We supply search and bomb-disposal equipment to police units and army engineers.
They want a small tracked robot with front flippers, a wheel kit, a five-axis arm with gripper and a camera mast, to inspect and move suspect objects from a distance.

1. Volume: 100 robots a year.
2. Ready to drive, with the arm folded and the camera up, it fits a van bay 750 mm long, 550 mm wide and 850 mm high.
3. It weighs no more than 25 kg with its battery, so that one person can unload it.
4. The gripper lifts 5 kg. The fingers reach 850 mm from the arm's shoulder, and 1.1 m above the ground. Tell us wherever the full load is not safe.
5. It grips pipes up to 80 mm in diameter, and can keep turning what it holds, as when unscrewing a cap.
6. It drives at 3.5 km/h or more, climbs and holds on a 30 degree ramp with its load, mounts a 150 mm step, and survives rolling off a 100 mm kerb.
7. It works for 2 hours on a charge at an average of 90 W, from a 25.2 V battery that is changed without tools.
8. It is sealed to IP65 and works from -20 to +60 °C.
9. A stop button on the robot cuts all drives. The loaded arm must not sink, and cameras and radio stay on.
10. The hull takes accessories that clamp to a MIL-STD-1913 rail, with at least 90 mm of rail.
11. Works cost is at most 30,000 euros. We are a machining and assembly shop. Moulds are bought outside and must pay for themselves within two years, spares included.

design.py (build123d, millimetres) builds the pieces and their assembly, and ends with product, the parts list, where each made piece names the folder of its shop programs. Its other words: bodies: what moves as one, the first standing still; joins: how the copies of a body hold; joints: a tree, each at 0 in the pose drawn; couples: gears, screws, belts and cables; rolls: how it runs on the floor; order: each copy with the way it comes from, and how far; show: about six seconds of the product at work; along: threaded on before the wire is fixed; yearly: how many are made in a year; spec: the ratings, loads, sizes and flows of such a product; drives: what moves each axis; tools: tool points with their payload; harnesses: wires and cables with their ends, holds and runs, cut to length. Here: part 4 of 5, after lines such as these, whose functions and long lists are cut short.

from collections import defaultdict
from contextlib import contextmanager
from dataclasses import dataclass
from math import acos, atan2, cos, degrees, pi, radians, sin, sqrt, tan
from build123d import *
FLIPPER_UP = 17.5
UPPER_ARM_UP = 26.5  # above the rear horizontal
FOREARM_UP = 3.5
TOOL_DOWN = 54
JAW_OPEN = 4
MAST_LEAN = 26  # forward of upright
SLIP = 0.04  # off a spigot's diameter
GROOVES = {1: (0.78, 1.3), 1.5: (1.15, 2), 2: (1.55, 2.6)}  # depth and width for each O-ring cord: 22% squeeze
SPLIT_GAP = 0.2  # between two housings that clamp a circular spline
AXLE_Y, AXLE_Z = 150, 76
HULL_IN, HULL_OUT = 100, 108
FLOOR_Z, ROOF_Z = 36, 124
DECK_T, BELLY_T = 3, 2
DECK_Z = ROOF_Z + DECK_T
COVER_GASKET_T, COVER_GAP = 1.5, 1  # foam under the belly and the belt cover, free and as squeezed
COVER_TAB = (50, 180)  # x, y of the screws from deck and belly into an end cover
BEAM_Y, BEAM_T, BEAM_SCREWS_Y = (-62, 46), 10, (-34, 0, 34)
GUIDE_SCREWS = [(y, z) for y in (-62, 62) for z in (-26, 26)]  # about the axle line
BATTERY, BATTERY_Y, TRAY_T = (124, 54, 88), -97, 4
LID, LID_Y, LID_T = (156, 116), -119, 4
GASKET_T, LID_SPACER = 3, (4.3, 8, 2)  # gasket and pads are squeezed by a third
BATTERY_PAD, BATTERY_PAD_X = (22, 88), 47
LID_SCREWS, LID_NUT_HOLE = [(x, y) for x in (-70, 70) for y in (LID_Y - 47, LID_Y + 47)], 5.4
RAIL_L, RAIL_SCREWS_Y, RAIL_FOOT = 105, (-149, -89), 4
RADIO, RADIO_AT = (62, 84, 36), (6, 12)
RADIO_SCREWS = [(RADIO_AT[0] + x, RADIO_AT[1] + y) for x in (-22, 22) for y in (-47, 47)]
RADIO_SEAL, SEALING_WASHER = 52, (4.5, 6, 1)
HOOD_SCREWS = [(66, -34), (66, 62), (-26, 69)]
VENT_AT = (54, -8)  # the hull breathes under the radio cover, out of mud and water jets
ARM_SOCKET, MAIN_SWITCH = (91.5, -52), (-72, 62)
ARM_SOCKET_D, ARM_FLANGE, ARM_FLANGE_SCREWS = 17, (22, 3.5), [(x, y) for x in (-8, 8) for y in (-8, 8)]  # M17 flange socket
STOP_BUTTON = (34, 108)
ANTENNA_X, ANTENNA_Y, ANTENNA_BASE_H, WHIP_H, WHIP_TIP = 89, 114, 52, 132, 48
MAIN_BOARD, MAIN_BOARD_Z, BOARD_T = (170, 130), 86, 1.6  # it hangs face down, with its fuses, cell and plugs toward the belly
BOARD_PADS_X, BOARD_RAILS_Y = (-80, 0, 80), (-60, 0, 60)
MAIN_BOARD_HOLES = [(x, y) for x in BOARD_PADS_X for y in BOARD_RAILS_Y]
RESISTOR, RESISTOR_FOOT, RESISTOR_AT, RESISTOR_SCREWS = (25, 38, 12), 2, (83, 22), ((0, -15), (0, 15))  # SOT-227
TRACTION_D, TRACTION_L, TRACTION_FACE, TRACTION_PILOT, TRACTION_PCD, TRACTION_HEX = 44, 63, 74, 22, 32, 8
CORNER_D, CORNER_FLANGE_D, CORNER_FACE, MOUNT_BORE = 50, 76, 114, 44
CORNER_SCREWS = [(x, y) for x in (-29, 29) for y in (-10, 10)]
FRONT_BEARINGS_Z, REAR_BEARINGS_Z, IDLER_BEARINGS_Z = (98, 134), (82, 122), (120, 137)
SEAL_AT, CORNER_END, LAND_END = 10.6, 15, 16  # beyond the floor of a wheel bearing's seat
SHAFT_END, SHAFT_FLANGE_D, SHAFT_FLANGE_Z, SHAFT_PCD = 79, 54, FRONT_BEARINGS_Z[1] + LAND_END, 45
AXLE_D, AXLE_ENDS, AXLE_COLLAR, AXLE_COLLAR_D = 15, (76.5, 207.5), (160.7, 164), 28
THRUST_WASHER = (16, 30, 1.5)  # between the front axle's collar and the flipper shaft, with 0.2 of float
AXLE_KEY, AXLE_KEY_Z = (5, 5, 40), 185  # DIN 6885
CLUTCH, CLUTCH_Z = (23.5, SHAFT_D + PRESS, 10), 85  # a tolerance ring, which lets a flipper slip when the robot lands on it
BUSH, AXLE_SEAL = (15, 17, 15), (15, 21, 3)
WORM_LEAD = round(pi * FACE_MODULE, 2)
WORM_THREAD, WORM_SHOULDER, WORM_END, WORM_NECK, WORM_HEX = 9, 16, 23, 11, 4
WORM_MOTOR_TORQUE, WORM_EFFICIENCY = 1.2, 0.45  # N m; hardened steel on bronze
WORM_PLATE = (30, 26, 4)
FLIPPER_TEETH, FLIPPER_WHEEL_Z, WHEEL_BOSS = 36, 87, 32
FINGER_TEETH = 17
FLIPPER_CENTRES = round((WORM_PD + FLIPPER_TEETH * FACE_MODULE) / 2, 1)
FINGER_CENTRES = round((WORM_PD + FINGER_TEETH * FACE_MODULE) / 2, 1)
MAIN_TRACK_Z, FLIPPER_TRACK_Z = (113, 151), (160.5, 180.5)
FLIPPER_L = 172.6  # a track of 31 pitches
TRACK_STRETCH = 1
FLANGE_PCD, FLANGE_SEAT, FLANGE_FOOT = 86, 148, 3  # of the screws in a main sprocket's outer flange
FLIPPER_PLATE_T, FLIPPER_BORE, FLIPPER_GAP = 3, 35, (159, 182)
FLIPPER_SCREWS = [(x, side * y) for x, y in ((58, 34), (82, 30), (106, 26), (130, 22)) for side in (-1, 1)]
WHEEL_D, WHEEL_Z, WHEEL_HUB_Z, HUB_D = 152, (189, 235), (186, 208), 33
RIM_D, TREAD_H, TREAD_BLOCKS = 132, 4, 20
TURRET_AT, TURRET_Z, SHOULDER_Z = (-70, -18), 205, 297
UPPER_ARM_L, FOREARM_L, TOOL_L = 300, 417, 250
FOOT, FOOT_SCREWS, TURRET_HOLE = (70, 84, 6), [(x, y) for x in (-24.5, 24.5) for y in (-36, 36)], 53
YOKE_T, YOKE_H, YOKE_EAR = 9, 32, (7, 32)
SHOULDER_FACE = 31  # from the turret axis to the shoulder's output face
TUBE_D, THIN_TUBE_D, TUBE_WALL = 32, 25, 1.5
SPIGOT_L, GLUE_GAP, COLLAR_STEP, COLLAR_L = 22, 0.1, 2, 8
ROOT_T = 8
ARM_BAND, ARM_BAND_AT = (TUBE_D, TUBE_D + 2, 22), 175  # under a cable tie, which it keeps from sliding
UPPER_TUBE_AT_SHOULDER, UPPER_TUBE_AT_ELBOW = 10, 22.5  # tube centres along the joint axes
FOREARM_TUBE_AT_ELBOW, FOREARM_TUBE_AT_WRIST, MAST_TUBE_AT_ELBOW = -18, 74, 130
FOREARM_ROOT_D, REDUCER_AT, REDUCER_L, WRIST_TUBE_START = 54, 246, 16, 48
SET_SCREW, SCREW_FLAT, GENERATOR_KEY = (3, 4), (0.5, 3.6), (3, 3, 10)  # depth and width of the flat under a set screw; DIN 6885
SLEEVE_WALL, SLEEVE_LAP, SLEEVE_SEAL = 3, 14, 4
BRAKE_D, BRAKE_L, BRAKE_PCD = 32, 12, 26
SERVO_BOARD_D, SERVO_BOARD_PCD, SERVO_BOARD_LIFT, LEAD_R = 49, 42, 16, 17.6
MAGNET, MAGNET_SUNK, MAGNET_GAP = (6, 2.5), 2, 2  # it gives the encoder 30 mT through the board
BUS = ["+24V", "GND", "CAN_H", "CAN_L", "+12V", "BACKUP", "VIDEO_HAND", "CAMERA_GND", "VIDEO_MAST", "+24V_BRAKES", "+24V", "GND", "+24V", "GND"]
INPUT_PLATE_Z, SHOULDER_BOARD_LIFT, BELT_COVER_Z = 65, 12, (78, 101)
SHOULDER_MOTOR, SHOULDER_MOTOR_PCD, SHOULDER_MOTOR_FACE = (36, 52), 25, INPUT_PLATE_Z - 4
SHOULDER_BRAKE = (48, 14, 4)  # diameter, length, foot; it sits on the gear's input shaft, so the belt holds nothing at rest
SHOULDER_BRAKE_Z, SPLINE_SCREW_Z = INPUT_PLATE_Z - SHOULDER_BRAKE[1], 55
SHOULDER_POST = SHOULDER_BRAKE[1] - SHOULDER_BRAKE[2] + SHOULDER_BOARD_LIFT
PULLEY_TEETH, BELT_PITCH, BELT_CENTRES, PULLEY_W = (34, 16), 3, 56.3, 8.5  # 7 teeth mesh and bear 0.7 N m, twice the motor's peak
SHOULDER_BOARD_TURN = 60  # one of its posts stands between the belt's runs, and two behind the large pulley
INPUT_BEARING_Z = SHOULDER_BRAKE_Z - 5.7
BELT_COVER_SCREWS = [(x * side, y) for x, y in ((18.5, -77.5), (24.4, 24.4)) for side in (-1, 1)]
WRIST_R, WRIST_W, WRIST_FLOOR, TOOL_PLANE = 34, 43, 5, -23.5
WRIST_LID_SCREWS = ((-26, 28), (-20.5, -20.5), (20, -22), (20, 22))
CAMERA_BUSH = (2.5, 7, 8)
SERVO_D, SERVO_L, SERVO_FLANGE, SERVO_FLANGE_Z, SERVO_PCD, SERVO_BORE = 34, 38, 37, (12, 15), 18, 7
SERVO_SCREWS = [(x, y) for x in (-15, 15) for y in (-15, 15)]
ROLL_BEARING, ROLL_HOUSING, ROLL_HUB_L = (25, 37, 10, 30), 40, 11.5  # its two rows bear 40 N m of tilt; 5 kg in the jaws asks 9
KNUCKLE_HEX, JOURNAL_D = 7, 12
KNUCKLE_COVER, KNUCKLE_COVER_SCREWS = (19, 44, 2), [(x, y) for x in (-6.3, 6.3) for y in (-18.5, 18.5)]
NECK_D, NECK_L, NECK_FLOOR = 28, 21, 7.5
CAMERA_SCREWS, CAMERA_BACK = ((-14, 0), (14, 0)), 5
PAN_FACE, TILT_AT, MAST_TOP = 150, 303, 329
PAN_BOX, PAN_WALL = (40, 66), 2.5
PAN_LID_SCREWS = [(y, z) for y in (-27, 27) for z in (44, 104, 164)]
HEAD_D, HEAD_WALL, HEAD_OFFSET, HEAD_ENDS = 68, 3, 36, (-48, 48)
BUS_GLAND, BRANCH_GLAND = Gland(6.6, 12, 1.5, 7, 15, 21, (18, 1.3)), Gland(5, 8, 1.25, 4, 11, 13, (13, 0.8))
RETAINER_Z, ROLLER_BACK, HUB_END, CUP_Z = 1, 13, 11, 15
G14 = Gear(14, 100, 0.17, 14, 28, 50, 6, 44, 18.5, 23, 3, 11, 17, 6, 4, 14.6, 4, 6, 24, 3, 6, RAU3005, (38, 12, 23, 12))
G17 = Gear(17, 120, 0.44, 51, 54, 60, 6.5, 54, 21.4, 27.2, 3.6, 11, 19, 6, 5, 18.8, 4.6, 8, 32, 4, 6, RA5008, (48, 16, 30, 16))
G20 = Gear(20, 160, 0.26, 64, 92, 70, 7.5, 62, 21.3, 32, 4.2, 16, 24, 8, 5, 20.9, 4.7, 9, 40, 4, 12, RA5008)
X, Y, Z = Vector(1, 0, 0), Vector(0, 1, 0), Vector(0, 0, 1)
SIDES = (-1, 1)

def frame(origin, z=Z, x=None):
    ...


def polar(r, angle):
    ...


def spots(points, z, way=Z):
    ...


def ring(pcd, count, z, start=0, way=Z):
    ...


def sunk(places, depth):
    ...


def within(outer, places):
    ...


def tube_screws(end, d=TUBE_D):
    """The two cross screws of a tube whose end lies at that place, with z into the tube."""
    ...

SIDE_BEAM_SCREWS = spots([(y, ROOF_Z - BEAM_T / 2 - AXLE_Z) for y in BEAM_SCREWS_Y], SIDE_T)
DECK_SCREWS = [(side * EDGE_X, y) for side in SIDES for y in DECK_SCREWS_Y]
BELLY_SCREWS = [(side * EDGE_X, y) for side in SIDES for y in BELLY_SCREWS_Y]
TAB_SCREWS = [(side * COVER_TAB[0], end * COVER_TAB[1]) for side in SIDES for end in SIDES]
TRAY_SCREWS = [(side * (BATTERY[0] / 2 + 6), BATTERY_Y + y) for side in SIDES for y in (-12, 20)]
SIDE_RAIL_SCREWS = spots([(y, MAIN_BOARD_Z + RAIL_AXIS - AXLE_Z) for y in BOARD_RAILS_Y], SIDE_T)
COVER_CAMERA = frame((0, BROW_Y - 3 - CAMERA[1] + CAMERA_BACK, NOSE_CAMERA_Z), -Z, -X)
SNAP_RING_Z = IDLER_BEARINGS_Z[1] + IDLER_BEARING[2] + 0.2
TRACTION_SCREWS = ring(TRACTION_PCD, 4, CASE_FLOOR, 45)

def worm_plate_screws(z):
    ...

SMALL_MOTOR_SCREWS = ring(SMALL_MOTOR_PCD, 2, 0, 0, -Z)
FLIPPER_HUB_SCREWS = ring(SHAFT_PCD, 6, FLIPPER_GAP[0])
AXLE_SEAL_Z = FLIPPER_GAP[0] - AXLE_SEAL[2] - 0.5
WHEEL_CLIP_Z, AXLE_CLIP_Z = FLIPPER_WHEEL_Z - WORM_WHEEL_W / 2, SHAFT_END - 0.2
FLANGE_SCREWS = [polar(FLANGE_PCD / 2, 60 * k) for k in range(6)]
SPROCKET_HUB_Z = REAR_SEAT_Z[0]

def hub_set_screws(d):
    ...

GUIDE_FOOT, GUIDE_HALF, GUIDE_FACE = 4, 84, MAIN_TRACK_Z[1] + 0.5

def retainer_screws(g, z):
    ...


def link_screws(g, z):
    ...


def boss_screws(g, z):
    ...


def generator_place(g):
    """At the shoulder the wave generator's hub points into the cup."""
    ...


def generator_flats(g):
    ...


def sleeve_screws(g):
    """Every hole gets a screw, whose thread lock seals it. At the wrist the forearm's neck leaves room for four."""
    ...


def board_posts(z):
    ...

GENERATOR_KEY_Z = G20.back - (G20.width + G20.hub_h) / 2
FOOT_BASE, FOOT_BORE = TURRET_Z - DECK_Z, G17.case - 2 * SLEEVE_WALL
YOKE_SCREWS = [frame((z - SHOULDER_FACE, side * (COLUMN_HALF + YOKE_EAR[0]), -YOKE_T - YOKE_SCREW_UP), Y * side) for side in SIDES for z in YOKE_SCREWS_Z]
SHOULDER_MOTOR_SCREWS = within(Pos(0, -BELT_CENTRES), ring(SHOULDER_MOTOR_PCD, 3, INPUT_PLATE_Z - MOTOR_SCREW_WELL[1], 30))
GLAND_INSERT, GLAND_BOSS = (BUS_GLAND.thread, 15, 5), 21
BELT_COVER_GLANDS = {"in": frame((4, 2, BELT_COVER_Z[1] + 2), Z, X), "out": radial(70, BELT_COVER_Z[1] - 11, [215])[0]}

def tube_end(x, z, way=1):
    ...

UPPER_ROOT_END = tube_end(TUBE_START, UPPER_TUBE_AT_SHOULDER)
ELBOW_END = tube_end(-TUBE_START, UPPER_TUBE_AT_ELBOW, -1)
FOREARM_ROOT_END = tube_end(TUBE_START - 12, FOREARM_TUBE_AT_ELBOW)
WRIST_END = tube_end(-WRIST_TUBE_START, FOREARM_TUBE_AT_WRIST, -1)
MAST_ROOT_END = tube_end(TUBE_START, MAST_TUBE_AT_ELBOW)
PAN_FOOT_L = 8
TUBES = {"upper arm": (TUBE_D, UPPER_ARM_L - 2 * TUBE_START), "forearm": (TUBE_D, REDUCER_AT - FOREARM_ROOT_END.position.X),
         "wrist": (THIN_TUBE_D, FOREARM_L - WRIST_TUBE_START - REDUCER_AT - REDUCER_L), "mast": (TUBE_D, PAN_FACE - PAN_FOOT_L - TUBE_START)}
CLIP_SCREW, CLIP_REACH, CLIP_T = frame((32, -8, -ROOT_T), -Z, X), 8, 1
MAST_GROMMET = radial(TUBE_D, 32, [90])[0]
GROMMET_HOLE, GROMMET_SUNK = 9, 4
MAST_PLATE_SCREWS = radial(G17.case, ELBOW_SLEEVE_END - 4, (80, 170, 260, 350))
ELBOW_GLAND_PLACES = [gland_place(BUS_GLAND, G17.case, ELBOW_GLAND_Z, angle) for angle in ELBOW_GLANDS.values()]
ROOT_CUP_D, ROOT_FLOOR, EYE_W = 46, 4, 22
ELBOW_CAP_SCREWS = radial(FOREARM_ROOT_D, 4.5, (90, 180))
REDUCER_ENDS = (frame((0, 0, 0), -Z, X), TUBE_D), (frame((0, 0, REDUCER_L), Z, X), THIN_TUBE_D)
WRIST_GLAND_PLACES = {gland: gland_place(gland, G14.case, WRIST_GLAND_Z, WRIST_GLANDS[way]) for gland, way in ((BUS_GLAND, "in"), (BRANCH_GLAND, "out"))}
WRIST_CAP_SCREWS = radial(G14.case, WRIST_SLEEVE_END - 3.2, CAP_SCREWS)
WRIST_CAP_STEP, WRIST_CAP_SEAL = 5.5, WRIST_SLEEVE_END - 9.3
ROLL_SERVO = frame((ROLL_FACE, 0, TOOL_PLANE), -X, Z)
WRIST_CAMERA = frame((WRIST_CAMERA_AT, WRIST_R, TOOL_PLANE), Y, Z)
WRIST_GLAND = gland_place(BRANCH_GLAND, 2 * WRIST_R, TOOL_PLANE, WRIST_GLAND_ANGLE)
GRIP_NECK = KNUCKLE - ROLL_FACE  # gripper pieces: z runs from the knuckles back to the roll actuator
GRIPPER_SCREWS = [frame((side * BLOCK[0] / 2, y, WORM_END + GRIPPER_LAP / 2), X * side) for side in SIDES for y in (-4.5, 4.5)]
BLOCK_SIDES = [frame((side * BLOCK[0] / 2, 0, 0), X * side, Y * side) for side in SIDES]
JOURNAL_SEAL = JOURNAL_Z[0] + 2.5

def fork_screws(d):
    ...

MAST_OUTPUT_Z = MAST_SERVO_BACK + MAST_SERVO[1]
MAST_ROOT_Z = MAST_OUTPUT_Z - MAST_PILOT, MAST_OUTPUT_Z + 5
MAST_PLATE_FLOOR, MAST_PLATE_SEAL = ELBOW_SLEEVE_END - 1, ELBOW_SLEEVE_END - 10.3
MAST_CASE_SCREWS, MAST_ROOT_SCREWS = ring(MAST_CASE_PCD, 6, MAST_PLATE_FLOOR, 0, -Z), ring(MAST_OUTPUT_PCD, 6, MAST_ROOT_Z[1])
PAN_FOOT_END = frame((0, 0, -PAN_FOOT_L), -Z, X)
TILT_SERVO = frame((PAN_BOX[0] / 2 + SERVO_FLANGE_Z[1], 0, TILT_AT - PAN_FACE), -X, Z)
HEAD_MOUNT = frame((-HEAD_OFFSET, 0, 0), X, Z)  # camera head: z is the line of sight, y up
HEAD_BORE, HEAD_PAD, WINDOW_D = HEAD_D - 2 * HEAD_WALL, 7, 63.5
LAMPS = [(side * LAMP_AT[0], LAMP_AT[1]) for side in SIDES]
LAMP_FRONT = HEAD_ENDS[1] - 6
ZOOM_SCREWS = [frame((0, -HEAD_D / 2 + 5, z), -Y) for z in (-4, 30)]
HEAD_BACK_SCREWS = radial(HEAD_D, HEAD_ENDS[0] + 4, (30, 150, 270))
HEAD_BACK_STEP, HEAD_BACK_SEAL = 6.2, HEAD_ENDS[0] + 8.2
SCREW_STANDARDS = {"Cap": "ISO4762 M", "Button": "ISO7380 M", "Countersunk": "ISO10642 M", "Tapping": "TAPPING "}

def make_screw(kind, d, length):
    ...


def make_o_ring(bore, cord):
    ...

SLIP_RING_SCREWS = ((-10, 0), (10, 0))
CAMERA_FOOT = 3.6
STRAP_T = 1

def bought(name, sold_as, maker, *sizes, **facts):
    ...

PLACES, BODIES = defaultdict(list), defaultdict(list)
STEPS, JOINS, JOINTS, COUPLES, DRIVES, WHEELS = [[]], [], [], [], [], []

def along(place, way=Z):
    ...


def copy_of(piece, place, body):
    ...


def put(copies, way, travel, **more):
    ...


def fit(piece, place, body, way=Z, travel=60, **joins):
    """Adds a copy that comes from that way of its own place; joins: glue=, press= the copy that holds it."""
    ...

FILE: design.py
def fit_unit(pieces, place, bodies, way=Z, travel=60, turn=0):
    """The fixed and the moving part of a bought unit."""
    names = [copy_of(pieces[0], place, bodies[0]), copy_of(pieces[1], place * Rot(0, 0, turn), bodies[1])]
    put(names, along(place, way), travel)
    return names

def fit_bearing(name, place, bodies, way=Z, travel=30, seat=None):
    """seat: what the outer ring is pressed into. The other fits are push fits between shoulders."""
    outer, inner = fit_unit((f"{name} outer ring", f"{name} inner ring"), place, bodies, way, travel)
    if seat:
        JOINS.append([outer, seat, "press"])
    return outer, inner


def screws(kind, d, length, places, body):
    piece = f"Tapping screw {d}x{length}" if kind == "Tapping" else f"{kind} screw M{d}x{length}, thread lock"
    grade = {"Cap": 12.9, "Countersunk": 10.9}.get(kind)
    material, finish = (f"alloy steel, class {grade}", "black zinc flake") if grade else ("stainless steel", "stainless steel")
    bought(piece, f"{SCREW_STANDARDS[kind]}{d}x{length}", make_screw, kind, d, length, material=material, finish=finish)
    ways = defaultdict(list)
    for place in places:
        ways[tuple(round(v, 5) + 0 for v in along(place))].append(copy_of(piece, place, body))
    for way, names in ways.items():
        put(names, way, length + 50)


def o_ring(bore, cord, place, body, way=Z):
    piece = f"O-ring {bore:g}x{cord}"
    bought(piece, f"ORING {bore:g}x{cord}", make_o_ring, bore, cord, material="rubber NBR", finish="black rubber")
    fit(piece, place, body, way, 40)


@contextmanager
def bench(name, way, travel):
    """What is built aside and then fitted as one."""
    STEPS.append([])
    yield
    steps = STEPS.pop()
    STEPS[-1].append({"group": name, "steps": steps})
    put(["@" + name], way, travel)


def fit_sealed(piece, place, body, bore, cord, groove_z, way=Z, group=None):
    """A cap that gets its O-ring before it goes in."""
    with bench(group or piece.lower(), along(place, way), 40):
        name = fit(piece, place, body)
        o_ring(bore, cord, at(place, groove_z + GROOVES[cord][1] / 2), body, -way)
    return name


def hinge(name, on, place, limits=None, axis=None, **more):
    JOINTS.append({"name": name, "type": "hinge", "on": on, "moves": name, "at": place.position, "axis": axis or along(place),
                   **({"range": limits} if limits else {}), **more})


def drive(joint, by, rated, peak, speed, **more):
    DRIVES.append({"joint": joint, "by": by, "rated": rated, "peak": peak, "speed": speed, **more})


def fit_worm(place, wheel, teeth, body, name, case):
    """A worm in mesh with the wheel at that place, its bearings, plates and motor."""
    seen = place.inverse() * wheel
    side, tooth = 1 if seen.position.X > 0 else -1, along(seen, X)
    turn = 90 - 90 * side - teeth * degrees(atan2(tooth.Z, -side * tooth.X))
    hinge(name, body, place)
    worm = copy_of("Worm", place * Rot(0, 0, turn), name)
    put([worm], along(place), 50, lead=WORM_LEAD, at=place.position)
    for end in (place * Rot(180, 0, 0), place):
        fit_bearing("Bearing 708", end * Pos(0, 0, WORM_SHOULDER), (body, name), seat=case)
    fit("Worm cap", place * Rot(180, 0, 0) * Pos(0, 0, WORM_END), body, travel=20)
    plate = place * Pos(0, 0, WORM_END)
    with bench(name + " motor", along(place), 20):
        fit("Worm plate", plate, body)
        motor = fit_unit(("Worm motor", "Worm motor shaft"), plate * frame((0, 0, WORM_PLATE[2]), -Z, X), (body, name), -Z, turn=-turn)
        screws("Countersunk", 2, 8, within(plate, SMALL_MOTOR_SCREWS), body)
    screws("Button", 3, 8, within(place, worm_plate_screws(WORM_END + WORM_PLATE[2])), body)
    return worm, motor


HANDS, ENDS = {-1: "right", 1: "left"}, {-1: "front", 1: "rear"}
CORNERS = {(side, end): frame((0, end * AXLE_Y, AXLE_Z), X * side, Y * side) for side in SIDES for end in SIDES}
FLIPPERS = {side: frame((0, -AXLE_Y, AXLE_Z), X * side, (0, *polar(1, 180 - FLIPPER_UP))) for side in SIDES}
FLIPPER_WORMS = {side: frame((side * FLIPPER_WHEEL_Z, -AXLE_Y, AXLE_Z + FLIPPER_CENTRES), Y, Z) for side in SIDES}
SIDE_PLATES = {side: frame((side * HULL_IN, 0, AXLE_Z), X * side, Y * side) for side in SIDES}


def at(place, z):
    return place * Pos(0, 0, z)


def build_corner(side, end):
    corner, arm = CORNERS[side, end], FLIPPERS[side]
    axle, flipper, idler = f"{HANDS[side]} {ENDS[end]} wheel", f"{HANDS[side]} flipper", f"{HANDS[side]} idler"
    hinge(axle, "hull", at(corner, HULL_OUT), axis=X)
    first, second = REAR_BEARINGS_Z if end > 0 else FRONT_BEARINGS_Z
    with bench(axle + " housing", X * side, 40):
        housing = fit("Corner housing" if end > 0 else "Front corner housing", corner, "hull")
        rings = [fit_bearing(name, at(corner, z), ("hull", axle if end > 0 else flipper), way, seat=housing)[1]
                 for name, z, way in (("Bearing 6805", first, -Z), ("Bearing 6905", second, Z))]
        fit("Corner seal", at(corner, second + SEAL_AT), "hull", press=housing)
    if end > 0:
        shaft = fit("Rear axle", corner, axle, travel=70)
        JOINS.extend([inner_ring, shaft, "press"] for inner_ring in rings)
        fit("Circlip 25", at(corner, first), axle, -Z, snap=shaft)
    else:
        hinge(flipper, "hull", at(corner, HULL_OUT), [-85 - FLIPPER_UP, 180 - FLIPPER_UP], -X)
        hinge(idler, "hull", at(corner, IDLER_BEARINGS_Z[0]), axis=X)
        with bench(idler + " sprocket", X * side, 50):
            sprocket = fit("Idler sprocket", corner, idler)
            for z, way in zip(IDLER_BEARINGS_Z, SIDES):
                fit_bearing("Bearing 6810", at(corner, z), (idler, "hull"), Z * way, seat=sprocket)
        fit("Snap ring", at(corner, SNAP_RING_Z), "hull", travel=20, snap=housing)
        with bench(flipper + " shaft", X * side, 80):
            shaft = fit("Flipper shaft", arm, flipper)
            fit("Bush", at(arm, SHAFT_END), flipper, -Z, press=shaft)
            fit("Bush", at(arm, AXLE_SEAL_Z - BUSH[2]), flipper, press=shaft)
            fit("Axle seal", at(arm, AXLE_SEAL_Z), flipper, press=shaft)
        clutch = fit("Clutch ring", at(arm, CLUTCH_Z), flipper, -Z, snap=shaft)
        wheel = fit("Flipper worm wheel", at(arm, FLIPPER_WHEEL_Z), flipper, -Z, press=clutch)
        fit("Circlip 25", at(arm, WHEEL_CLIP_Z), flipper, -Z, snap=shaft)
        with bench(axle + " axle", X * side, 100):
            inner = fit("Front axle", corner, axle)
            fit("Thrust washer", at(corner, AXLE_COLLAR[0] - THRUST_WASHER[2]), axle, -Z, 100)
        fit("Circlip 15", at(corner, AXLE_CLIP_Z), axle, -Z, snap=inner)
    with bench(axle + " motor", X * -side, 40):
        case = fit("Motor mount" if end > 0 else "Worm case", corner, "hull")
        motor = fit_unit(("Traction motor", "Traction motor shaft"), at(corner, TRACTION_FACE), ("hull", axle), -Z)
        screws("Countersunk", 3, 8, within(corner, TRACTION_SCREWS), "hull")
    drive(axle, motor, 2.7, 7, 1110, brake=True)
    if end > 0:
        screws("Cap", 4, 20, within(corner, spots(CORNER_SCREWS, CORNER_FACE)), "hull")
    else:
        screws("Cap", 4, 40, within(corner, spots(CORNER_SCREWS, TRACTION_FACE, -Z)), "hull")
        worm, motor = fit_worm(FLIPPER_WORMS[side], at(arm, FLIPPER_WHEEL_Z), FLIPPER_TEETH, "hull", flipper + " worm", case)
        COUPLES.append({"follows": flipper + " worm", "drive": flipper, "ratio": -FLIPPER_TEETH, "between": [worm, wheel]})
        # After its clutch has slipped, a flipper finds its zero again by coming down on level ground
        drive(flipper, motor, int(WORM_MOTOR_TORQUE * FLIPPER_TEETH * WORM_EFFICIENCY), 25, 20)


def fit_moulding(piece, hub, corner, z, body, teeth=None):
    """A wheel or sprocket with the hub that it is moulded on. teeth: its place in mesh, if not the corner's."""
    with bench(f"{body} {piece.lower()}", along(corner), 110):
        return fit(piece, teeth or corner, body, overmould=fit(hub, at(corner, z), body))


def fit_track(piece, place, body, hand):
    with bench(f"{hand} {piece.lower()}", along(place), 110):
        centred = place * Pos(TRACK_STRETCH / 2, 0, 0)
        return fit(piece, centred, body, overmould=fit(piece + " cords", centred, body))


def build_running_gear(side):
    hand, front, rear, arm = HANDS[side], CORNERS[side, -1], CORNERS[side, 1], FLIPPERS[side]
    flipper, tip, number = f"{hand} flipper", arm * Pos(FLIPPER_L, 0, 0), SIDES.index(side) + 1
    fit("Axle key", at(rear, AXLE_KEY_Z), f"{hand} rear wheel", X, 10, press=f"Rear axle-{number}")
    sprocket = fit_moulding("Drive sprocket", "Sprocket hub", rear, SPROCKET_HUB_Z, f"{hand} rear wheel")
    for screw in within(at(rear, SPROCKET_HUB_Z), hub_set_screws(AXLE_D - SLIP + 12)):
        fit("Hub set screw, thread lock", screw, f"{hand} rear wheel", travel=20)
    belt = fit_track("Main track", at(front if side > 0 else rear, MAIN_TRACK_Z[0]), "hull", hand)
    for corner, body in ((front, f"{hand} idler"), (rear, f"{hand} rear wheel")):
        fit("Sprocket flange", corner, body, travel=70)
        screws("Tapping", 2.9, 9.5, within(corner, spots(FLANGE_SCREWS, FLANGE_SEAT + FLANGE_FOOT)), body)
    COUPLES.append({"follows": f"{hand} idler", "drive": f"{hand} rear wheel", "between": [f"Idler sprocket-{number}", sprocket], "belt": belt})
    middle = at(SIDE_PLATES[side], -HULL_IN)
    fit("Track guide", middle, "hull")
    screws("Cap", 4, 12, within(middle, spots(GUIDE_SCREWS, HULL_OUT + GUIDE_FOOT)), "hull")
    inside, outside = FLIPPER_GAP[0] - FLIPPER_PLATE_T, FLIPPER_GAP[1] + FLIPPER_PLATE_T
    with bench(flipper + " frame", X * side, 70):
        fit("Flipper plate", at(arm, inside), flipper)
        fit("Flipper guide", arm, flipper)
        screws("Tapping", 2.9, 9.5, within(arm, spots(FLIPPER_SCREWS, inside, -Z)), flipper)
        fit("Tip axle", at(tip, FLIPPER_GAP[0]), flipper)
        screws("Button", 4, 8, within(tip, spots([(0, 0)], inside, -Z)), flipper)
    screws("Button", 4, 8, within(arm, FLIPPER_HUB_SCREWS), flipper)
    fit("Axle key", at(front, AXLE_KEY_Z), f"{hand} front wheel", X, 10, press=f"Front axle-{number}")
    sprocket = fit_moulding("Flipper sprocket", "Hub insert", front, AXLE_COLLAR[1], f"{hand} front wheel", arm)
    hinge(f"{hand} tip idler", flipper, at(tip, FLIPPER_GAP[0]), axis=X)
    with bench(f"{hand} tip", X * side, 40):
        idler = fit("Tip idler", tip * Rot(0, 0, 180), f"{hand} tip idler")
        fit("Bush", at(tip, (sum(FLIPPER_GAP) - BUSH[2]) / 2), f"{hand} tip idler", glue=idler)
    belt = fit_track("Flipper track", at(arm, FLIPPER_TRACK_Z[0]), flipper, hand)
    # The tip idler also turns when the flipper swings; only the wheel's share is listed
    COUPLES.append({"follows": f"{hand} tip idler", "drive": f"{hand} front wheel", "between": [idler, sprocket], "belt": belt})
    fit("Flipper plate", at(arm, FLIPPER_GAP[1]), flipper)
    screws("Tapping", 2.9, 9.5, within(arm, spots(FLIPPER_SCREWS, outside)), flipper)
    screws("Button", 4, 8, [at(tip, outside)], flipper)
    for end in SIDES:
        corner, axle = CORNERS[side, end], f"{hand} {ENDS[end]} wheel"
        with bench(axle + " with tyre", X * side, 40):
            rim = fit_moulding("Wheel rim", "Hub insert", corner, WHEEL_HUB_Z[0], axle)
            WHEELS.append([axle, fit("Tyre", at(corner, sum(WHEEL_Z) / 2) * Rot(0, 0, 180 / TREAD_BLOCKS), axle, glue=rim)])
        fit("Wheel washer", at(corner, WHEEL_HUB_Z[1]), axle)
        screws("Button", 6, 12, [at(corner, WHEEL_HUB_Z[1] + 1.5)], axle)


COVERS = {"nose": Rot(0, 0, 180), "tail": Location()}
ANTENNAS = {side: frame((side * ANTENNA_X, ANTENNA_Y, DECK_Z), Z, X * -side) for side in SIDES}
TRAY_Z, LID_Z = FLOOR_Z - COVER_GAP, DECK_Z + LID_SPACER[2]
BELLY_Z = TRAY_Z - BELLY_T


def build_hull():
    fit("Turret beam", Pos(0, 0, ROOF_Z - BEAM_T), "hull")
    resistor = frame((*RESISTOR_AT, ROOF_Z - BEAM_T), -Z, X)
    fit("Braking resistor", resistor, "hull")
    screws("Button", 4, 8, within(resistor, spots(RESISTOR_SCREWS, RESISTOR_FOOT)), "hull")
    for side in SIDES:
        with bench(f"{HANDS[side]} side", X * side, 120):
            fit("Side plate", SIDE_PLATES[side], "hull")
            for end in SIDES:
                build_corner(side, end)
        screws("Countersunk", 4, 14, within(SIDE_PLATES[side], SIDE_BEAM_SCREWS), "hull")
        if side < 0:
            put([copy_of("Board rail", Pos(0, y, MAIN_BOARD_Z), "hull") for y in BOARD_RAILS_Y], X, 30)
        screws("Countersunk", 4, 14, within(SIDE_PLATES[side], SIDE_RAIL_SCREWS), "hull")
    for name, place in COVERS.items():
        with bench(name, along(place, Y), 50):
            cover = fit("End cover", place, "hull")
            for side in SIDES:
                fit("Tab insert", place * frame((side * COVER_TAB[0], COVER_TAB[1], FLOOR_Z), -Z), "hull", travel=15, press=cover)
            fit("Camera", place * COVER_CAMERA, "hull", -Y)
            screws("Tapping", 2.9, 9.5, within(place * COVER_CAMERA, spots(CAMERA_SCREWS, CAMERA_FOOT)), "hull")
    with bench("deck", Z, 60):
        deck = fit("Deck", Pos(0, 0, ROOF_Z), "hull")
        for place in spots(LID_SCREWS, ROOF_Z):
            fit("Lid nut", place, "hull", -Z, 15, press=deck)  # clinched: the deck flows into an undercut of the shank
        for piece, point in (("Main switch", MAIN_SWITCH), ("Emergency stop button", STOP_BUTTON)):
            fit(piece, Pos(*point, DECK_Z), "hull")
            fit("Panel nut", frame((*point, ROOF_Z), -Z), "hull")
        fit("Membrane vent", Pos(*VENT_AT, DECK_Z), "hull")
        fit("Vent nut", frame((*VENT_AT, ROOF_Z), -Z), "hull")
        fit("Arm socket", Pos(*ARM_SOCKET, DECK_Z), "hull")
        screws("Cap", 2.5, 6, within(Pos(*ARM_SOCKET, DECK_Z), spots(ARM_FLANGE_SCREWS, ARM_FLANGE[1])), "hull")
        for place in ANTENNAS.values():
            fit("Antenna base", place, "hull")
            fit("Antenna nut", place * frame((0, 0, -DECK_T), -Z, Y), "hull")
    screws("Button", 3, 8, spots(DECK_SCREWS, DECK_Z), "hull")
    screws("Tapping", 2.9, 9.5, spots(TAB_SCREWS, DECK_Z), "hull")
    o_ring(RADIO_SEAL, 1.5, Pos(*RADIO_AT, DECK_Z + GROOVES[1.5][0] / 2), "hull")
    fit("Radio", Pos(*RADIO_AT, DECK_Z), "hull")
    screws("Button", 3, 8, spots(RADIO_SCREWS, DECK_Z + 5), "hull")
    fit("Radio cover", Pos(0, 0, DECK_Z), "hull")
    screws("Button", 3, 8, spots(HOOD_SCREWS, DECK_Z + 5), "hull")
    board = frame((0, 0, MAIN_BOARD_Z), -Z, X)
    fit("Main board", board, "hull")
    screws("Button", 3, 6, within(board, spots(MAIN_BOARD_HOLES, BOARD_T)), "hull")
    with bench("belly", -Z, 60):
        belly = fit("Belly plate", Pos(0, 0, BELLY_Z), "hull")
        for place in spots(BELLY_SCREWS + TAB_SCREWS, TRAY_Z):
            fit("Belly spacer", place, "hull", travel=10, glue=belly)
        fit("Belly gasket", Pos(0, 0, TRAY_Z), "hull", travel=10, glue=belly)
        fit("Battery tray", Pos(0, BATTERY_Y, TRAY_Z), "hull")
        for place in spots(TRAY_SCREWS, BELLY_Z, -Z):
            fit_unit(("Sealing washer", "Sealing washer lip"), place, ("hull", "hull"), travel=10)
        screws("Tapping", 2.9, 9.5, spots(TRAY_SCREWS, BELLY_Z - SEALING_WASHER[2], -Z), "hull")
    screws("Button", 3, 8, spots(BELLY_SCREWS + TAB_SCREWS, BELLY_Z, -Z), "hull")
    sides, ends = ("Side plate-1", "Side plate-2"), ("End cover-1", "End cover-2")
    seams = ([deck], (*sides, *ends, "Turret beam-1")), (sides, ends)
    # The screws hold these seams; their "glue" is a liquid silicone gasket, which also fills the end covers' rebates
    JOINS.extend([a, b, "glue"] for first, second in seams for a in first for b in second)
    for side in SIDES:
        build_running_gear(side)


def build_gear(g, housing, place, output, body, name, shaft_piece):
    """A joint from its output to its input shaft. output: the place of the link that it turns."""
    rotor = name + " rotor"
    fit(housing, place, body)
    with bench(name + " output", along(place, -Z), 50):
        hub = fit(f"Output hub {g.size}", output, name)
        fit_bearing(f"Roller bearing {g.bore}", at(place, g.roller_z), (body, name))
        fit_bearing("Bearing 685", at(place, HUB_END - 5), (name, rotor), seat=hub)
        fit(f"Clamp disc {g.size}", output, name)
        cup = fit(f"Flexspline {g.size}", at(output, CUP_Z), name)
        screws("Cap", g.boss_thread, 16, within(output, boss_screws(g, CUP_Z + g.boss_t)), name)
    with bench(name + " retainer", along(place, -Z), 20):
        cap = fit("Retainer 14" if g is G14 else "Retainer 20", place, body)
        fit(f"Joint seal {g.bore + 5}", at(place, RETAINER_Z + 0.5), body, -Z, press=cap)
    screws("Countersunk", 2.5, 12 if g is G14 else 10, within(place, retainer_screws(g, RETAINER_Z)), body)
    fit(f"Circular spline {g.size}", at(place, g.seat), body)
    with bench(name + " input", along(place), 50):
        shaft = fit(shaft_piece, place, rotor)
        magnets = g.stator and fit(f"Rotor {g.stator[0]}", at(place, g.hub_top), rotor, -Z, 70, glue=shaft)
        piece, plug = f"Wave generator {g.size}", place * generator_place(g)
        if g is G20:
            fit("Generator key", at(place, GENERATOR_KEY_Z), rotor, X, 10, press=shaft)
            generator = fit(piece, plug, rotor)
        else:  # these hubs have no keyway
            generator = fit(piece, plug, rotor, -Z, glue=shaft)
        for flat in within(place, generator_flats(g)):
            fit("Set screw, thread lock", at(flat, SET_SCREW[1]), rotor, travel=20)
    hinge(rotor, body, place)
    COUPLES.append({"follows": rotor, "drive": name, "ratio": -g.ratio, "between": [generator, cup], "unit": True})
    return shaft, magnets


def build_servo_board(place, lift, body, name, shaft):
    """place: where its posts stand."""
    fit("Encoder magnet", at(place, lift - MAGNET_GAP - MAGNET[1]), name + " rotor", glue=shaft)
    put([copy_of(f"Board post {lift}", post, body) for post in within(place, board_posts(0))], along(place), 40)
    fit("Servo board", at(place, lift), body)
    screws("Cap", 2.5, 6, within(place, board_posts(lift + BOARD_T)), body)


def build_joint(g, housing, place, output, body, name, speed):
    shaft, magnets = build_gear(g, housing, place, output, body, name, f"Rotor shaft {g.size}")
    bodies, rear = (body, name + " rotor"), at(place, g.rear)
    o_ring(g.od + 1, 1, at(place, g.split + SPLIT_GAP - GROOVES[1][0] / 2), body)
    with bench(name + " motor", along(place), 60):
        case = fit(f"Motor housing {g.size}", place, body)
        o_ring(g.od, 1, at(rear, GROOVES[1][1] / 2 - SLEEVE_SEAL), body)
        fit_bearing("Bearing 688", at(place, g.bearing_z), bodies, -Z, 50, seat=case)
        stator = fit(f"Stator {g.stator[0]}", at(place, g.stator_z), body, -Z, glue=case)
    screws("Cap", 3, 40 if g is G14 else 45, within(place, ring(g.pcd, 6, g.rear)), body)
    fit_unit(("Brake", "Brake hub"), rear, bodies)
    screws("Cap", 2.5, 10, within(rear, ring(BRAKE_PCD, 2, BRAKE_L - 7)), body)
    build_servo_board(rear, SERVO_BOARD_LIFT, body, name, shaft)
    drive(name, [stator, magnets], g.rated(), g.peak, speed, brake=True)


TURRET = frame((*TURRET_AT, TURRET_Z), -Z, X)
SHOULDER = frame((TURRET_AT[0] - SHOULDER_FACE, TURRET_AT[1], SHOULDER_Z), X, Y)
UPPER_ARM = SHOULDER * Rot(0, 0, UPPER_ARM_UP)
ELBOW = UPPER_ARM * Pos(UPPER_ARM_L, 0, UPPER_TUBE_AT_SHOULDER - UPPER_TUBE_AT_ELBOW)
FOREARM = ELBOW * Rot(0, 0, 180 - UPPER_ARM_UP - FOREARM_UP)
WRIST = FOREARM * Pos(FOREARM_L, 0, FOREARM_TUBE_AT_ELBOW + FOREARM_TUBE_AT_WRIST) * Rot(180, 0, 0)
WRIST_BEND = TOOL_DOWN + FOREARM_UP
HAND = WRIST * Rot(0, 0, -WRIST_BEND)
ROLL = HAND * ROLL_SERVO
GRIP = at(ROLL, -GRIP_NECK)
MAST_TURN = 90 - UPPER_ARM_UP + MAST_LEAN
MAST = ELBOW * Rot(0, 0, MAST_TURN)
PAN = MAST * tube_end(PAN_FACE, MAST_TUBE_AT_ELBOW)
TILT = PAN * TILT_SERVO
HEAD = frame(TILT.position + X * HEAD_OFFSET, -Y, X)
SHOULDER_DRIVE = SHOULDER * Pos(0, -BELT_CENTRES, 0)
SHOULDER_BRAKE_SEAT = at(SHOULDER, SHOULDER_BRAKE_Z) * Rot(0, 0, SHOULDER_BOARD_TURN)


def fit_tube(piece, name, end, body, root):
    tube = fit(piece, end, body, travel=30, glue=root)
    screws("Button", 4, 6, tube_screws(end, TUBES[name][0]), body)
    return tube


def close_tube(tube, end, body, part, d=TUBE_D):
    JOINS.append([tube, part, "glue"])
    screws("Button", 4, 6, tube_screws(end, d), body)


def fit_glands(gland, places, body):
    for place in places:
        fit("Bus gland" if gland is BUS_GLAND else "Cable gland", place, body, travel=15)


def build_arm():
    # Each range is the joint's own; the controller keeps the arm off the hull, and the whips bend aside
    hinge("turret", "hull", TURRET, [-90, 90])
    hinge("shoulder", "turret", SHOULDER, [-5 - UPPER_ARM_UP, 195 - UPPER_ARM_UP])
    hinge("elbow", "shoulder", ELBOW, [-245, 25])
    hinge("wrist", "elbow", WRIST, [WRIST_BEND - 110, WRIST_BEND + 110])
    o_ring(FOOT_BORE, 1.5, Pos(*TURRET_AT, DECK_Z + GROOVES[1.5][0] / 2), "hull")
    with bench("turret joint", Z, 60):
        build_joint(G17, "Turret housing", TURRET, TURRET, "hull", "turret", 30)
        fit("Turret foot", TURRET, "hull")
        foot_screws = within(TURRET, sleeve_screws(G17))
        front = foot_screws.pop(1)
        fit("Lashing ring", frame(front.position, -Y, X), "hull")
        screws("Button", 4, 8, [at(front, STRAP_T), *foot_screws], "hull")
    screws("Cap", 5, 20, within(TURRET, spots(FOOT_SCREWS, FOOT_BASE - FOOT[2], -Z)), "hull")
    fit("Turret yoke", TURRET, "turret", -Z)
    screws("Cap", 4, 12, within(TURRET, link_screws(G17, 5 - YOKE_T)), "turret")

    with bench("shoulder joint", Z, 40):
        shaft, _ = build_gear(G20, "Shoulder housing", SHOULDER, UPPER_ARM, "turret", "shoulder", "Shoulder input shaft")
        hinge("shoulder motor", "turret", SHOULDER_DRIVE)
        with bench("shoulder motor plate", X, 70):
            plate = fit("Shoulder input plate", SHOULDER, "turret")
            fit_bearing("Bearing 688", at(SHOULDER, INPUT_BEARING_Z), ("turret", "shoulder rotor"), -Z, seat=plate)
            motor = fit_unit(("Shoulder motor", "Shoulder motor shaft"), at(SHOULDER_DRIVE, SHOULDER_MOTOR_FACE), ("turret", "shoulder motor"), -Z)
            screws("Button", 3, 6, within(SHOULDER, SHOULDER_MOTOR_SCREWS), "turret")
        screws("Cap", 3, 25, within(SHOULDER, ring(G20.pcd, G20.spline_screws, SPLINE_SCREW_Z)), "turret")
        fit_unit(("Shoulder brake", "Shoulder brake hub"), SHOULDER_BRAKE_SEAT, ("turret", "shoulder rotor"), turn=-SHOULDER_BOARD_TURN)
        pulleys = [fit("Small pulley", at(SHOULDER_DRIVE, INPUT_PLATE_Z + 0.5), "shoulder motor", glue=motor[1]),
                   fit("Large pulley", at(SHOULDER, INPUT_PLATE_Z + 0.5), "shoulder rotor", glue=shaft)]
        belt = copy_of("Shoulder belt", at(SHOULDER, INPUT_PLATE_Z + 1.75) * Rot(0, 0, -90), "turret")
        STEPS[-1].append({"put": [belt], "in_place": "wound"})  # it is endless: looped over the small pulley and slid onto the large one
        COUPLES.append({"follows": "shoulder motor", "drive": "shoulder rotor", "between": pulleys, "belt": belt})
        build_servo_board(at(SHOULDER_BRAKE_SEAT, SHOULDER_BRAKE[2]), SHOULDER_POST, "turret", "shoulder", shaft)
    drive("shoulder", motor, G20.rated(PULLEY_TEETH[0] / PULLEY_TEETH[1]), G20.peak, 15, brake=True)
    screws("Countersunk", 5, 14, within(TURRET, YOKE_SCREWS), "turret")
    with bench("belt cover", X, 60):
        cover = fit("Belt cover", SHOULDER, "turret")
        fit("Belt cover gasket", at(SHOULDER, INPUT_PLATE_Z + COVER_GAP - COVER_GASKET_T), "turret", -Z, 10, glue=cover)
        for gland in within(SHOULDER, sunk(BELT_COVER_GLANDS.values(), GLAND_INSERT[2])):
            fit("Gland insert", gland, "turret", travel=15, glue=cover)
    screws("Cap", 3, 20, within(SHOULDER, spots(BELT_COVER_SCREWS, BELT_COVER_Z[0] + 1)), "turret")
    fit_glands(BUS_GLAND, within(SHOULDER, BELT_COVER_GLANDS.values()), "turret")

    root = fit("Upper arm root", UPPER_ARM, "shoulder", -Z)
    screws("Cap", 4, 12, within(UPPER_ARM, link_screws(G20, 4 - ROOT_T)), "shoulder")
    fit("Cable clip", UPPER_ARM * CLIP_SCREW * frame((0, -CLIP_REACH, BUS_GLAND.cable / 2 + CLIP_T), X, Y), "shoulder", Y)
    screws("Button", 3, 8, [at(UPPER_ARM * CLIP_SCREW, 2 * CLIP_T)], "shoulder")
    tube = fit_tube("Upper arm tube", "upper arm", UPPER_ARM * UPPER_ROOT_END, "shoulder", root)
    fit("Arm band", UPPER_ARM * tube_end(ARM_BAND_AT - ARM_BAND[2] / 2, UPPER_TUBE_AT_SHOULDER), "shoulder", travel=100, glue=tube)
    with bench("elbow joint", along(ELBOW, X), 30):
        build_joint(G17, "Elbow housing", ELBOW, FOREARM, "shoulder", "elbow", 20)
    close_tube(tube, ELBOW * ELBOW_END, "shoulder", "Elbow housing-1")
    fit("Elbow sleeve", ELBOW, "shoulder")
    screws("Button", 4, 8, within(ELBOW, sleeve_screws(G17)), "shoulder")
    fit_glands(BUS_GLAND, within(ELBOW, ELBOW_GLAND_PLACES), "shoulder")

    root = fit("Forearm root", FOREARM, "elbow", -Z)
    screws("Cap", 4, 12, within(FOREARM, link_screws(G17, -ROOT_FLOOR)), "elbow")
    cap = at(FOREARM, 2 * FOREARM_TUBE_AT_ELBOW)
    fit("Elbow cap", cap, "elbow", -Z)
    screws("Tapping", 2.9, 13, within(cap, ELBOW_CAP_SCREWS), "elbow")
    tube = fit_tube("Forearm tube", "forearm", FOREARM * FOREARM_ROOT_END, "elbow", root)
    reducer = FOREARM * tube_end(REDUCER_AT, FOREARM_TUBE_AT_ELBOW)
    collar = fit("Forearm collar", reducer, "elbow")
    close_tube(tube, reducer * REDUCER_ENDS[0][0], "elbow", collar)
    tube = fit_tube("Wrist tube", "wrist", reducer * REDUCER_ENDS[1][0], "elbow", collar)
    close_tube(tube, WRIST * WRIST_END, "elbow", fit("Wrist sleeve", WRIST, "elbow", X), THIN_TUBE_D)
    with bench("wrist joint", X, 60):
        build_joint(G14, "Wrist housing", WRIST, HAND, "elbow", "wrist", 40)
    screws("Button", 4, 8, within(WRIST, sleeve_screws(G14)), "elbow")
    for gland, place in WRIST_GLAND_PLACES.items():
        fit_glands(gland, [WRIST * place], "elbow")


SERVO = ("Servo actuator", "Servo actuator output")

def build_hand():
    hinge("gripper roll", "wrist", ROLL)
    body = fit("Wrist body", HAND, "wrist", -Z)
    screws("Countersunk", 3, 12, within(HAND, link_screws(G14, -WRIST_FLOOR)), "wrist")
    with bench("roll actuator", along(HAND, X), 60):
        servo = fit_unit(SERVO, ROLL, ("wrist", "gripper roll"))
        rings = [copy_of("Slip ring", at(ROLL, SERVO_L), "wrist"), copy_of("Slip ring rotor", at(ROLL, SERVO_L - 8.1), "gripper roll")]
        put(rings, along(ROLL), 20)
        JOINS.append([rings[1], servo[1], "glue"])
        screws("Cap", 2.5, 6, within(ROLL, spots(SLIP_RING_SCREWS, SERVO_L + 1.6)), "wrist")
    drive("gripper roll", servo, 2.4, 4.8, 90)
    with bench("roll bearing", along(HAND, X), 30):
        housing = fit("Roll housing", ROLL, "wrist")
        _, inner = fit_bearing("Bearing 3805", at(ROLL, -ROLL_BEARING[2]), ("wrist", "gripper roll"), -Z, seat=housing)
        fit("Roll hub", ROLL, "gripper roll", -Z, press=inner)
    screws("Cap", 3, 30, within(ROLL, spots(SERVO_SCREWS, -ROLL_BEARING[2], -Z)), "wrist")
    fit("Camera grommet", at(HAND * WRIST_CAMERA, -CAMERA_BUSH[2] - 3), "wrist", travel=20, press=body)
    fit("Camera", HAND * WRIST_CAMERA, "wrist")
    screws("Button", 3, 8, within(HAND * WRIST_CAMERA, spots(CAMERA_SCREWS, CAMERA_FOOT)), "wrist")
    fit_glands(BRANCH_GLAND, [HAND * WRIST_GLAND], "wrist")
    fit("Gripper housing", GRIP, "gripper roll", -Z)
    screws("Cap", 3, 25, within(ROLL, ring(SERVO_PCD, 4, -ROLL_HUB_L - NECK_FLOOR, 45, -Z)), "gripper roll")
    knuckles = {name: GRIP * frame((side * FINGER_CENTRES, 0, 0), Y * -side, X * -side) * Rot(0, 0, JAW_OPEN)
                for name, side in (("jaw", -1), ("second jaw", 1))}
    with bench("gripper drive", along(HAND, X), 80):
        block = fit("Gripper block", GRIP, "gripper roll")
        worm, motor = fit_worm(GRIP, knuckles["jaw"], FINGER_TEETH, "gripper roll", "jaw worm", block)
    screws("Button", 4, 8, within(GRIP, GRIPPER_SCREWS), "gripper roll")
    wheels = []
    for (name, knuckle), face in zip(knuckles.items(), within(GRIP, BLOCK_SIDES)):
        hinge(name, "gripper roll", knuckle, [-JAW_OPEN, 42 - JAW_OPEN])
        wheels.append(copy_of("Finger worm wheel", knuckle * Rot(0, 0, 180 * len(wheels)), name))
        put(wheels[-1:], along(face), 40)
        for cheek, place in (("first", knuckle), ("second", knuckle * Rot(180, 0, 0))):
            fit_sealed("Knuckle journal", place, name, JOURNAL_D - 2, 1, JOURNAL_SEAL, group=f"{name}'s {cheek} journal")
        with bench(name + " finger", along(face), 50):
            fit("Jaw pad", knuckle, name, X, glue=fit("Finger", knuckle, name))
        fit("Knuckle shaft", knuckle, name, travel=40)
        for screw in within(knuckle, fork_screws(KNUCKLE_HEX + 2 * SET_SCREW[1])):
            fit("Set screw, thread lock", screw, name, travel=20)
        fit("Knuckle cover", face, "gripper roll", travel=20)
        screws("Cap", 2.5, 6, within(face, spots(KNUCKLE_COVER_SCREWS, KNUCKLE_COVER[2])), "gripper roll")
    COUPLES.append({"follows": "jaw worm", "drive": "jaw", "ratio": FINGER_TEETH, "between": [worm, wheels[0]]})
    COUPLES.append({"follows": "second jaw", "drive": "jaw worm", "ratio": 1 / FINGER_TEETH, "between": [wheels[1], worm]})
    drive("jaw", motor, 8, 13, 30)  # one worm shares this torque between both fingers; it is listed at the first
    fit("Wrist lid", at(HAND, -WRIST_W), "wrist", -Z)
    screws("Button", 3, 8, within(HAND, spots(WRIST_LID_SCREWS, -WRIST_W - 3, -Z)), "wrist")
    fit_sealed("Wrist cap", WRIST, "elbow", 49, 1.5, WRIST_CAP_SEAL)
    screws("Tapping", 2.9, 9.5, within(WRIST, WRIST_CAP_SCREWS), "elbow")


def build_mast():
    with bench("mast plate", along(ELBOW), 40):
        fit("Mast plate", ELBOW, "shoulder")
        o_ring(G17.od, 1, at(ELBOW, MAST_PLATE_SEAL + GROOVES[1][1] / 2), "shoulder", -Z)
        servo = fit_unit(("Mast actuator", "Mast actuator output"), at(ELBOW, MAST_OUTPUT_Z) * Rot(180, 0, 0), ("shoulder", "mast"), -Z, turn=-MAST_TURN)
        screws("Countersunk", 3, 8, within(ELBOW, MAST_CASE_SCREWS), "shoulder")
    screws("Button", 4, 8, within(ELBOW, MAST_PLATE_SCREWS), "shoulder")
    root = fit("Mast root", MAST, "mast")
    screws("Cap", 3, 12, within(MAST, MAST_ROOT_SCREWS), "mast")
    fit_glands(BRANCH_GLAND, [at(MAST, MAST_ROOT_Z[1])], "mast")
    hinge("mast", "shoulder", at(ELBOW, MAST_OUTPUT_Z), [-170, 75])  # it turns against the shoulder, and folds onto the upper arm
    drive("mast", servo, 6, 11, 30, brake=True)
    hinge("pan", "mast", PAN, [-170, 170])
    hinge("tilt", "pan", TILT, [-90, 90], X)
    tube = fit_tube("Mast tube", "mast", MAST * MAST_ROOT_END, "mast", root)
    fit("Grommet", at(MAST * MAST_ROOT_END * MAST_GROMMET, -GROMMET_SUNK), "mast", snap=tube)
    with bench("pan box", along(PAN), 40):
        fit("Pan box", PAN, "pan")
        drive("pan", fit_unit(SERVO, PAN, ("pan", "mast"), -Z)[::-1], 2.4, 4.8, 90)
        drive("tilt", fit_unit(SERVO, TILT, ("pan", "tilt"), -Z, turn=MAST_LEAN), 2.4, 4.8, 90)
        screws("Tapping", 2.9, 9.5, [screw for servo in (PAN, TILT) for screw in within(servo, spots(SERVO_SCREWS, SERVO_FLANGE_Z[0], -Z))], "pan")
        fit("Pan foot", PAN, "mast", -Z)
        screws("Cap", 3, 35, within(PAN, ring(SERVO_PCD, 4, -PAN_FOOT_L - SPIGOT_L, 45, -Z)), "mast")
    screws("Button", 4, 6, tube_screws(PAN * PAN_FOOT_END), "mast")  # not bonded: the camera head comes off here
    housing = fit("Camera housing", HEAD, "tilt", X)
    screws("Cap", 3, 12, within(HEAD * HEAD_MOUNT, ring(SERVO_PCD, 4, HEAD_PAD, 45)), "tilt")
    fit("Hole plug", at(HEAD * HEAD_MOUNT, HEAD_OFFSET + HEAD_D / 2 + 0.5), "tilt", snap=housing)
    fit("Zoom camera", HEAD, "tilt", travel=80)
    screws("Cap", 3, 12, within(HEAD, ZOOM_SCREWS), "tilt")
    fit("Camera window", at(HEAD, HEAD_ENDS[1] - 4), "tilt", glue=housing)
    fit("Window bezel", HEAD, "tilt", glue=housing)
    for lamp in within(HEAD, spots(LAMPS, LAMP_FRONT - 1)):
        fit("Lamp", lamp, "tilt", glue=housing)
    fit_sealed("Camera back", HEAD, "tilt", HEAD_BORE - 4, 2, HEAD_BACK_SEAL, -Z)
    screws("Tapping", 2.9, 9.5, within(HEAD, HEAD_BACK_SCREWS), "tilt")
    fit("Pan lid", PAN, "pan", -X)
    screws("Tapping", 2.9, 9.5, [PAN * frame((-PAN_BOX[0] / 2, y, z), -X) for y, z in PAN_LID_SCREWS], "pan")


def finish_robot():
    fit("Arm plug", Pos(*ARM_SOCKET, DECK_Z), "hull")
    for place in ANTENNAS.values():
        fit("Antenna", at(place, ANTENNA_BASE_H), "hull", travel=12)
    fit("Battery", Pos(0, BATTERY_Y, TRAY_Z + TRAY_T), "hull", travel=100)
    with bench("lid", Z, 40):
        lid = fit("Battery lid", Pos(0, LID_Y, LID_Z), "hull")
        fit("Accessory rail", Pos(0, LID_Y, LID_Z + LID_T), "hull")
        screws("Button", 4, 8, spots([(0, y) for y in RAIL_SCREWS_Y], LID_Z + LID_T + RAIL_FOOT), "hull")
        for place in spots(LID_SCREWS, DECK_Z):
            fit("Lid spacer", place, "hull", -Z, 10, glue=lid)
        fit("Lid gasket", Pos(0, LID_Y, LID_Z - GASKET_T), "hull", -Z, glue=lid)
        for side in SIDES:
            fit("Battery pad", frame((side * BATTERY_PAD_X, LID_Y, LID_Z), -Z, X), "hull", glue=lid)
    put([copy_of("Thumb screw", place, "hull") for place in spots(LID_SCREWS, LID_Z + LID_T)], Z, 20)


build_hull()
build_arm()
build_hand()
build_mast()
finish_robot()

# ======== Wiring
# Battery 25.2 V, 40 A: main switch and 30 A fuse on the main board, then three rails. All drives at their rated load and speed take 23 A
#   +24V, 30 A, through two relays in series, each dropped by its own contact of the stop button (J10). Behind them a chopper puts what the
#     motors give back into the braking resistor (J14): on at 31.6 V, off at 30.5, 200 W
#   +12V, 3 A, ahead of the relays: radio (J13), relay coils, controller and, behind 1 A, the driving cameras (J11, J12)
#   +12V of the arm, 1.5 A, from a converter of its own ahead of the relays: the servo boards' logic, wrist camera, zoom camera and lamps
# The brakes of the four axles (2 A fuse) and of the four arm joints (1.5 A) have rails of their own, which the stop cuts and no motor can feed
# Traction motors (3.2 A, 7.8 A peak, 7.5 A blade fuses) and flipper motors (0.9 A, 3 A fuses): drives and encoders of their own
#   on the drive CAN, by their leads to J2 to J7
# Turret, shoulder, elbow and wrist: a servo board each, with the motor (1.1 to 1.6 A, 2.5 A peak) at its J4 and the brake (0.2 A) at its J5.
#   The turret's hangs on J8 (3 A fuse), the others in a chain on J9 (6.5 A in all, 7.5 A fuse, three 3 A contacts a pole)
#   Encoder and turn counter read the gear's input; a cell on the main board keeps the counters going when the robot is off (BACKUP)
# Roll actuator, wrist camera and, through the slip ring, the jaw motor, which terminates the CAN: hand cable, 1.2 A, on the wrist's J3
# Mast, pan and tilt actuators, zoom camera and lamps: mast cable, 0.9 A, on the elbow's J3. Each J3 has a 2 A fuse
# Each camera has its own video line to the main board's video switch

HARNESSES = []
FREE_LENGTHS = {  # of each harness, run by run
    **{f"{hand} {name} lead": lengths for hand in ("Right", "Left")
       for name, lengths in (("front traction", [100, 95]), ("rear traction", [70, 125]), ("flipper", [130]))},
    **{f"{joint} {name} leads": [length] for joint in ("Turret", "Elbow", "Wrist") for name, length in (("motor", 55), ("brake", 39))},
    "Nose camera lead": [135, 130], "Tail camera lead": [92, 95], "Battery cable": [100, 195, 95], "Stop lead": [125], "Radio lead": [80, 80],
    "Resistor lead": [110], "Turret lead": [125], "Arm socket lead": [125], "Right antenna cable": [180], "Left antenna cable": [70, 95],
    "Shoulder motor leads": [60], "Shoulder brake leads": [38], "Arm cable": [335, 10, 21], "Upper arm cable": [55, 10, 320, 62, 94, 41, 145, 10, 40],
    "Forearm cable": [37, 10, 395, 99, 120, 10, 50], "Hand cable": [45, 10, 300, 10, 10, 45, 31, 35], "Wrist camera lead": [33], "Jaw motor lead": [135],
    "Mast cable": [28, 31, 63, 10, 190, 5, 170, 100, 75, 175], "Lamp lead 1": [80], "Lamp lead 2": [80],
}
COLOURS = {"+24V": "red", "GND": "black", "CAN_H": "yellow", "CAN_L": "green", "+12V": "orange", "BACKUP": "violet", "HAND": "blue", "RADIO_TX": "yellow",
           "RADIO_RX": "green", "VIDEO": "white", "STOP": "grey", "DUMP": "brown"}
LOOP_THROUGH = 4  # a servo actuator passes supply and CAN on from pins 5 to 8
JACKET_END, GLAND_GRIP = 5.5, 4.5  # from a gland's seat to where the jacket ends inside, and to where it is held


def harness(name, after, ends, runs, wires=(), cables=(), **holds):
    for run, length in zip(runs, FREE_LENGTHS[name]):
        (run["via"] if isinstance(run, dict) else run).insert(1, length)
    HARNESSES.append({"name": name, "after": after, "ends": ends, "holds": holds, "runs": runs, "wires": list(wires), "cables": list(cables)})


def header(board, ref, **more):
    return {"board": board, "ref": ref, **more}


def terminal(copy, by, point, out=Z, row=X, **more):
    """A socket or lead at a point of a copy, in that piece's own frame."""
    place = place_of(copy) * frame(point, out, row)
    return {"on": copy, "by": by, "at": place.position, "out": along(place), "row": along(place, X), **more}


def place_of(copy):
    piece, number = copy.rsplit("-", 1)
    return PLACES[piece][int(number) - 1]


def grip(copy, z=GLAND_GRIP):
    return {"by": copy, "at": at(place_of(copy), z).position, "along": along(place_of(copy))}


def tie(copy, place, point, way=X):
    return {"tie": copy, "at": (place * Pos(point)).position, "along": along(place, way)}


def fork(place, point, way):
    return {"at": (place * Pos(point)).position, "along": along(place, way)}


def led(place, *points):
    return [(place * Pos(point)).position for point in points]


def sleeved(*via):
    return {"via": list(via), "cover": "sleeve"}


def colour_of(net):
    return next(colour for word, colour in COLOURS.items() if word in net)


def pin_wires(start, end, nets, amps, power="AWG26", pins=None, first=0):
    """A wire for each net, the first two being the supply. pins: at the start, if they aren't those that follow first."""
    return [[net, f"{start}.{pins[k] if pins else first + k + 1}", f"{end}.{k + 1}", f"{power if k < 2 else 'AWG26'} {colour_of(net)} PTFE", amps if k < 2 else 0.05]
            for k, net in enumerate(nets)]


def cores(nets, amps, camera_amps, spare=None):
    """Net, pin, size and current of each core of an arm cable; the bus shares its supply among three a pole."""
    ways = nets.count("GND")
    loads = {nets[0]: amps / ways, "GND": amps / ways, "+12V": camera_amps, "CAMERA_GND": camera_amps, "+24V_BRAKES": 0.63}
    return [(net, pin, "AWG24" if ways > 1 and net in nets[:2] else "AWG26", round(loads.get(net, 0.05), 2)) for pin, net in enumerate(nets, 1) if net != spare]


def tails(start, end, rows, renamed=()):
    return [[f"{renamed[net]}>{net}" if net in renamed else net, f"{start}.{pin}", f"{end}.{pin}", f"{size} {colour_of(net)} PTFE", amps] for net, pin, size, amps in rows]


def arm_cable(start, end, rows):
    """One round jacket, on which the glands seal. CAN is a twisted pair; each video core lies in a screen, which is its CAMERA_GND."""
    build, gland = ("screened", BUS_GLAND) if len(rows) == len(BUS) else ("thin-wall", BRANCH_GLAND)
    return {"kind": f"{len(rows)}x0.14 {build} robot cable, PUR jacket", "d": gland.cable, "from": start, "to": end,
            "cores": [[net, str(pin), str(pin), colour_of(net) + " 0.21 mm2" * (size == "AWG24"), amps] for net, pin, size, amps in rows]}


def stripped(gland, depth=JACKET_END):
    place = at(place_of(gland), -depth)
    return {"by": "strip", "at": place.position, "along": along(place, -Z), "body": next(body for body, names in BODIES.items() if gland in names)}


def beside_worm_motor(side, r, angle):
    x, z = polar(r, angle)
    return tie(f"Worm motor-{SIDES.index(side) + 1}", Pos(FLIPPER_WORMS[side].position), (side * x, 50, z), Y)


def on_rear_motor(side, x, lift, angle):
    return tie(f"Traction motor-{2 * SIDES.index(side) + 2}", Pos(0, AXLE_Y, AXLE_Z), (side * x, *polar(TRACTION_D / 2 + lift, angle)))
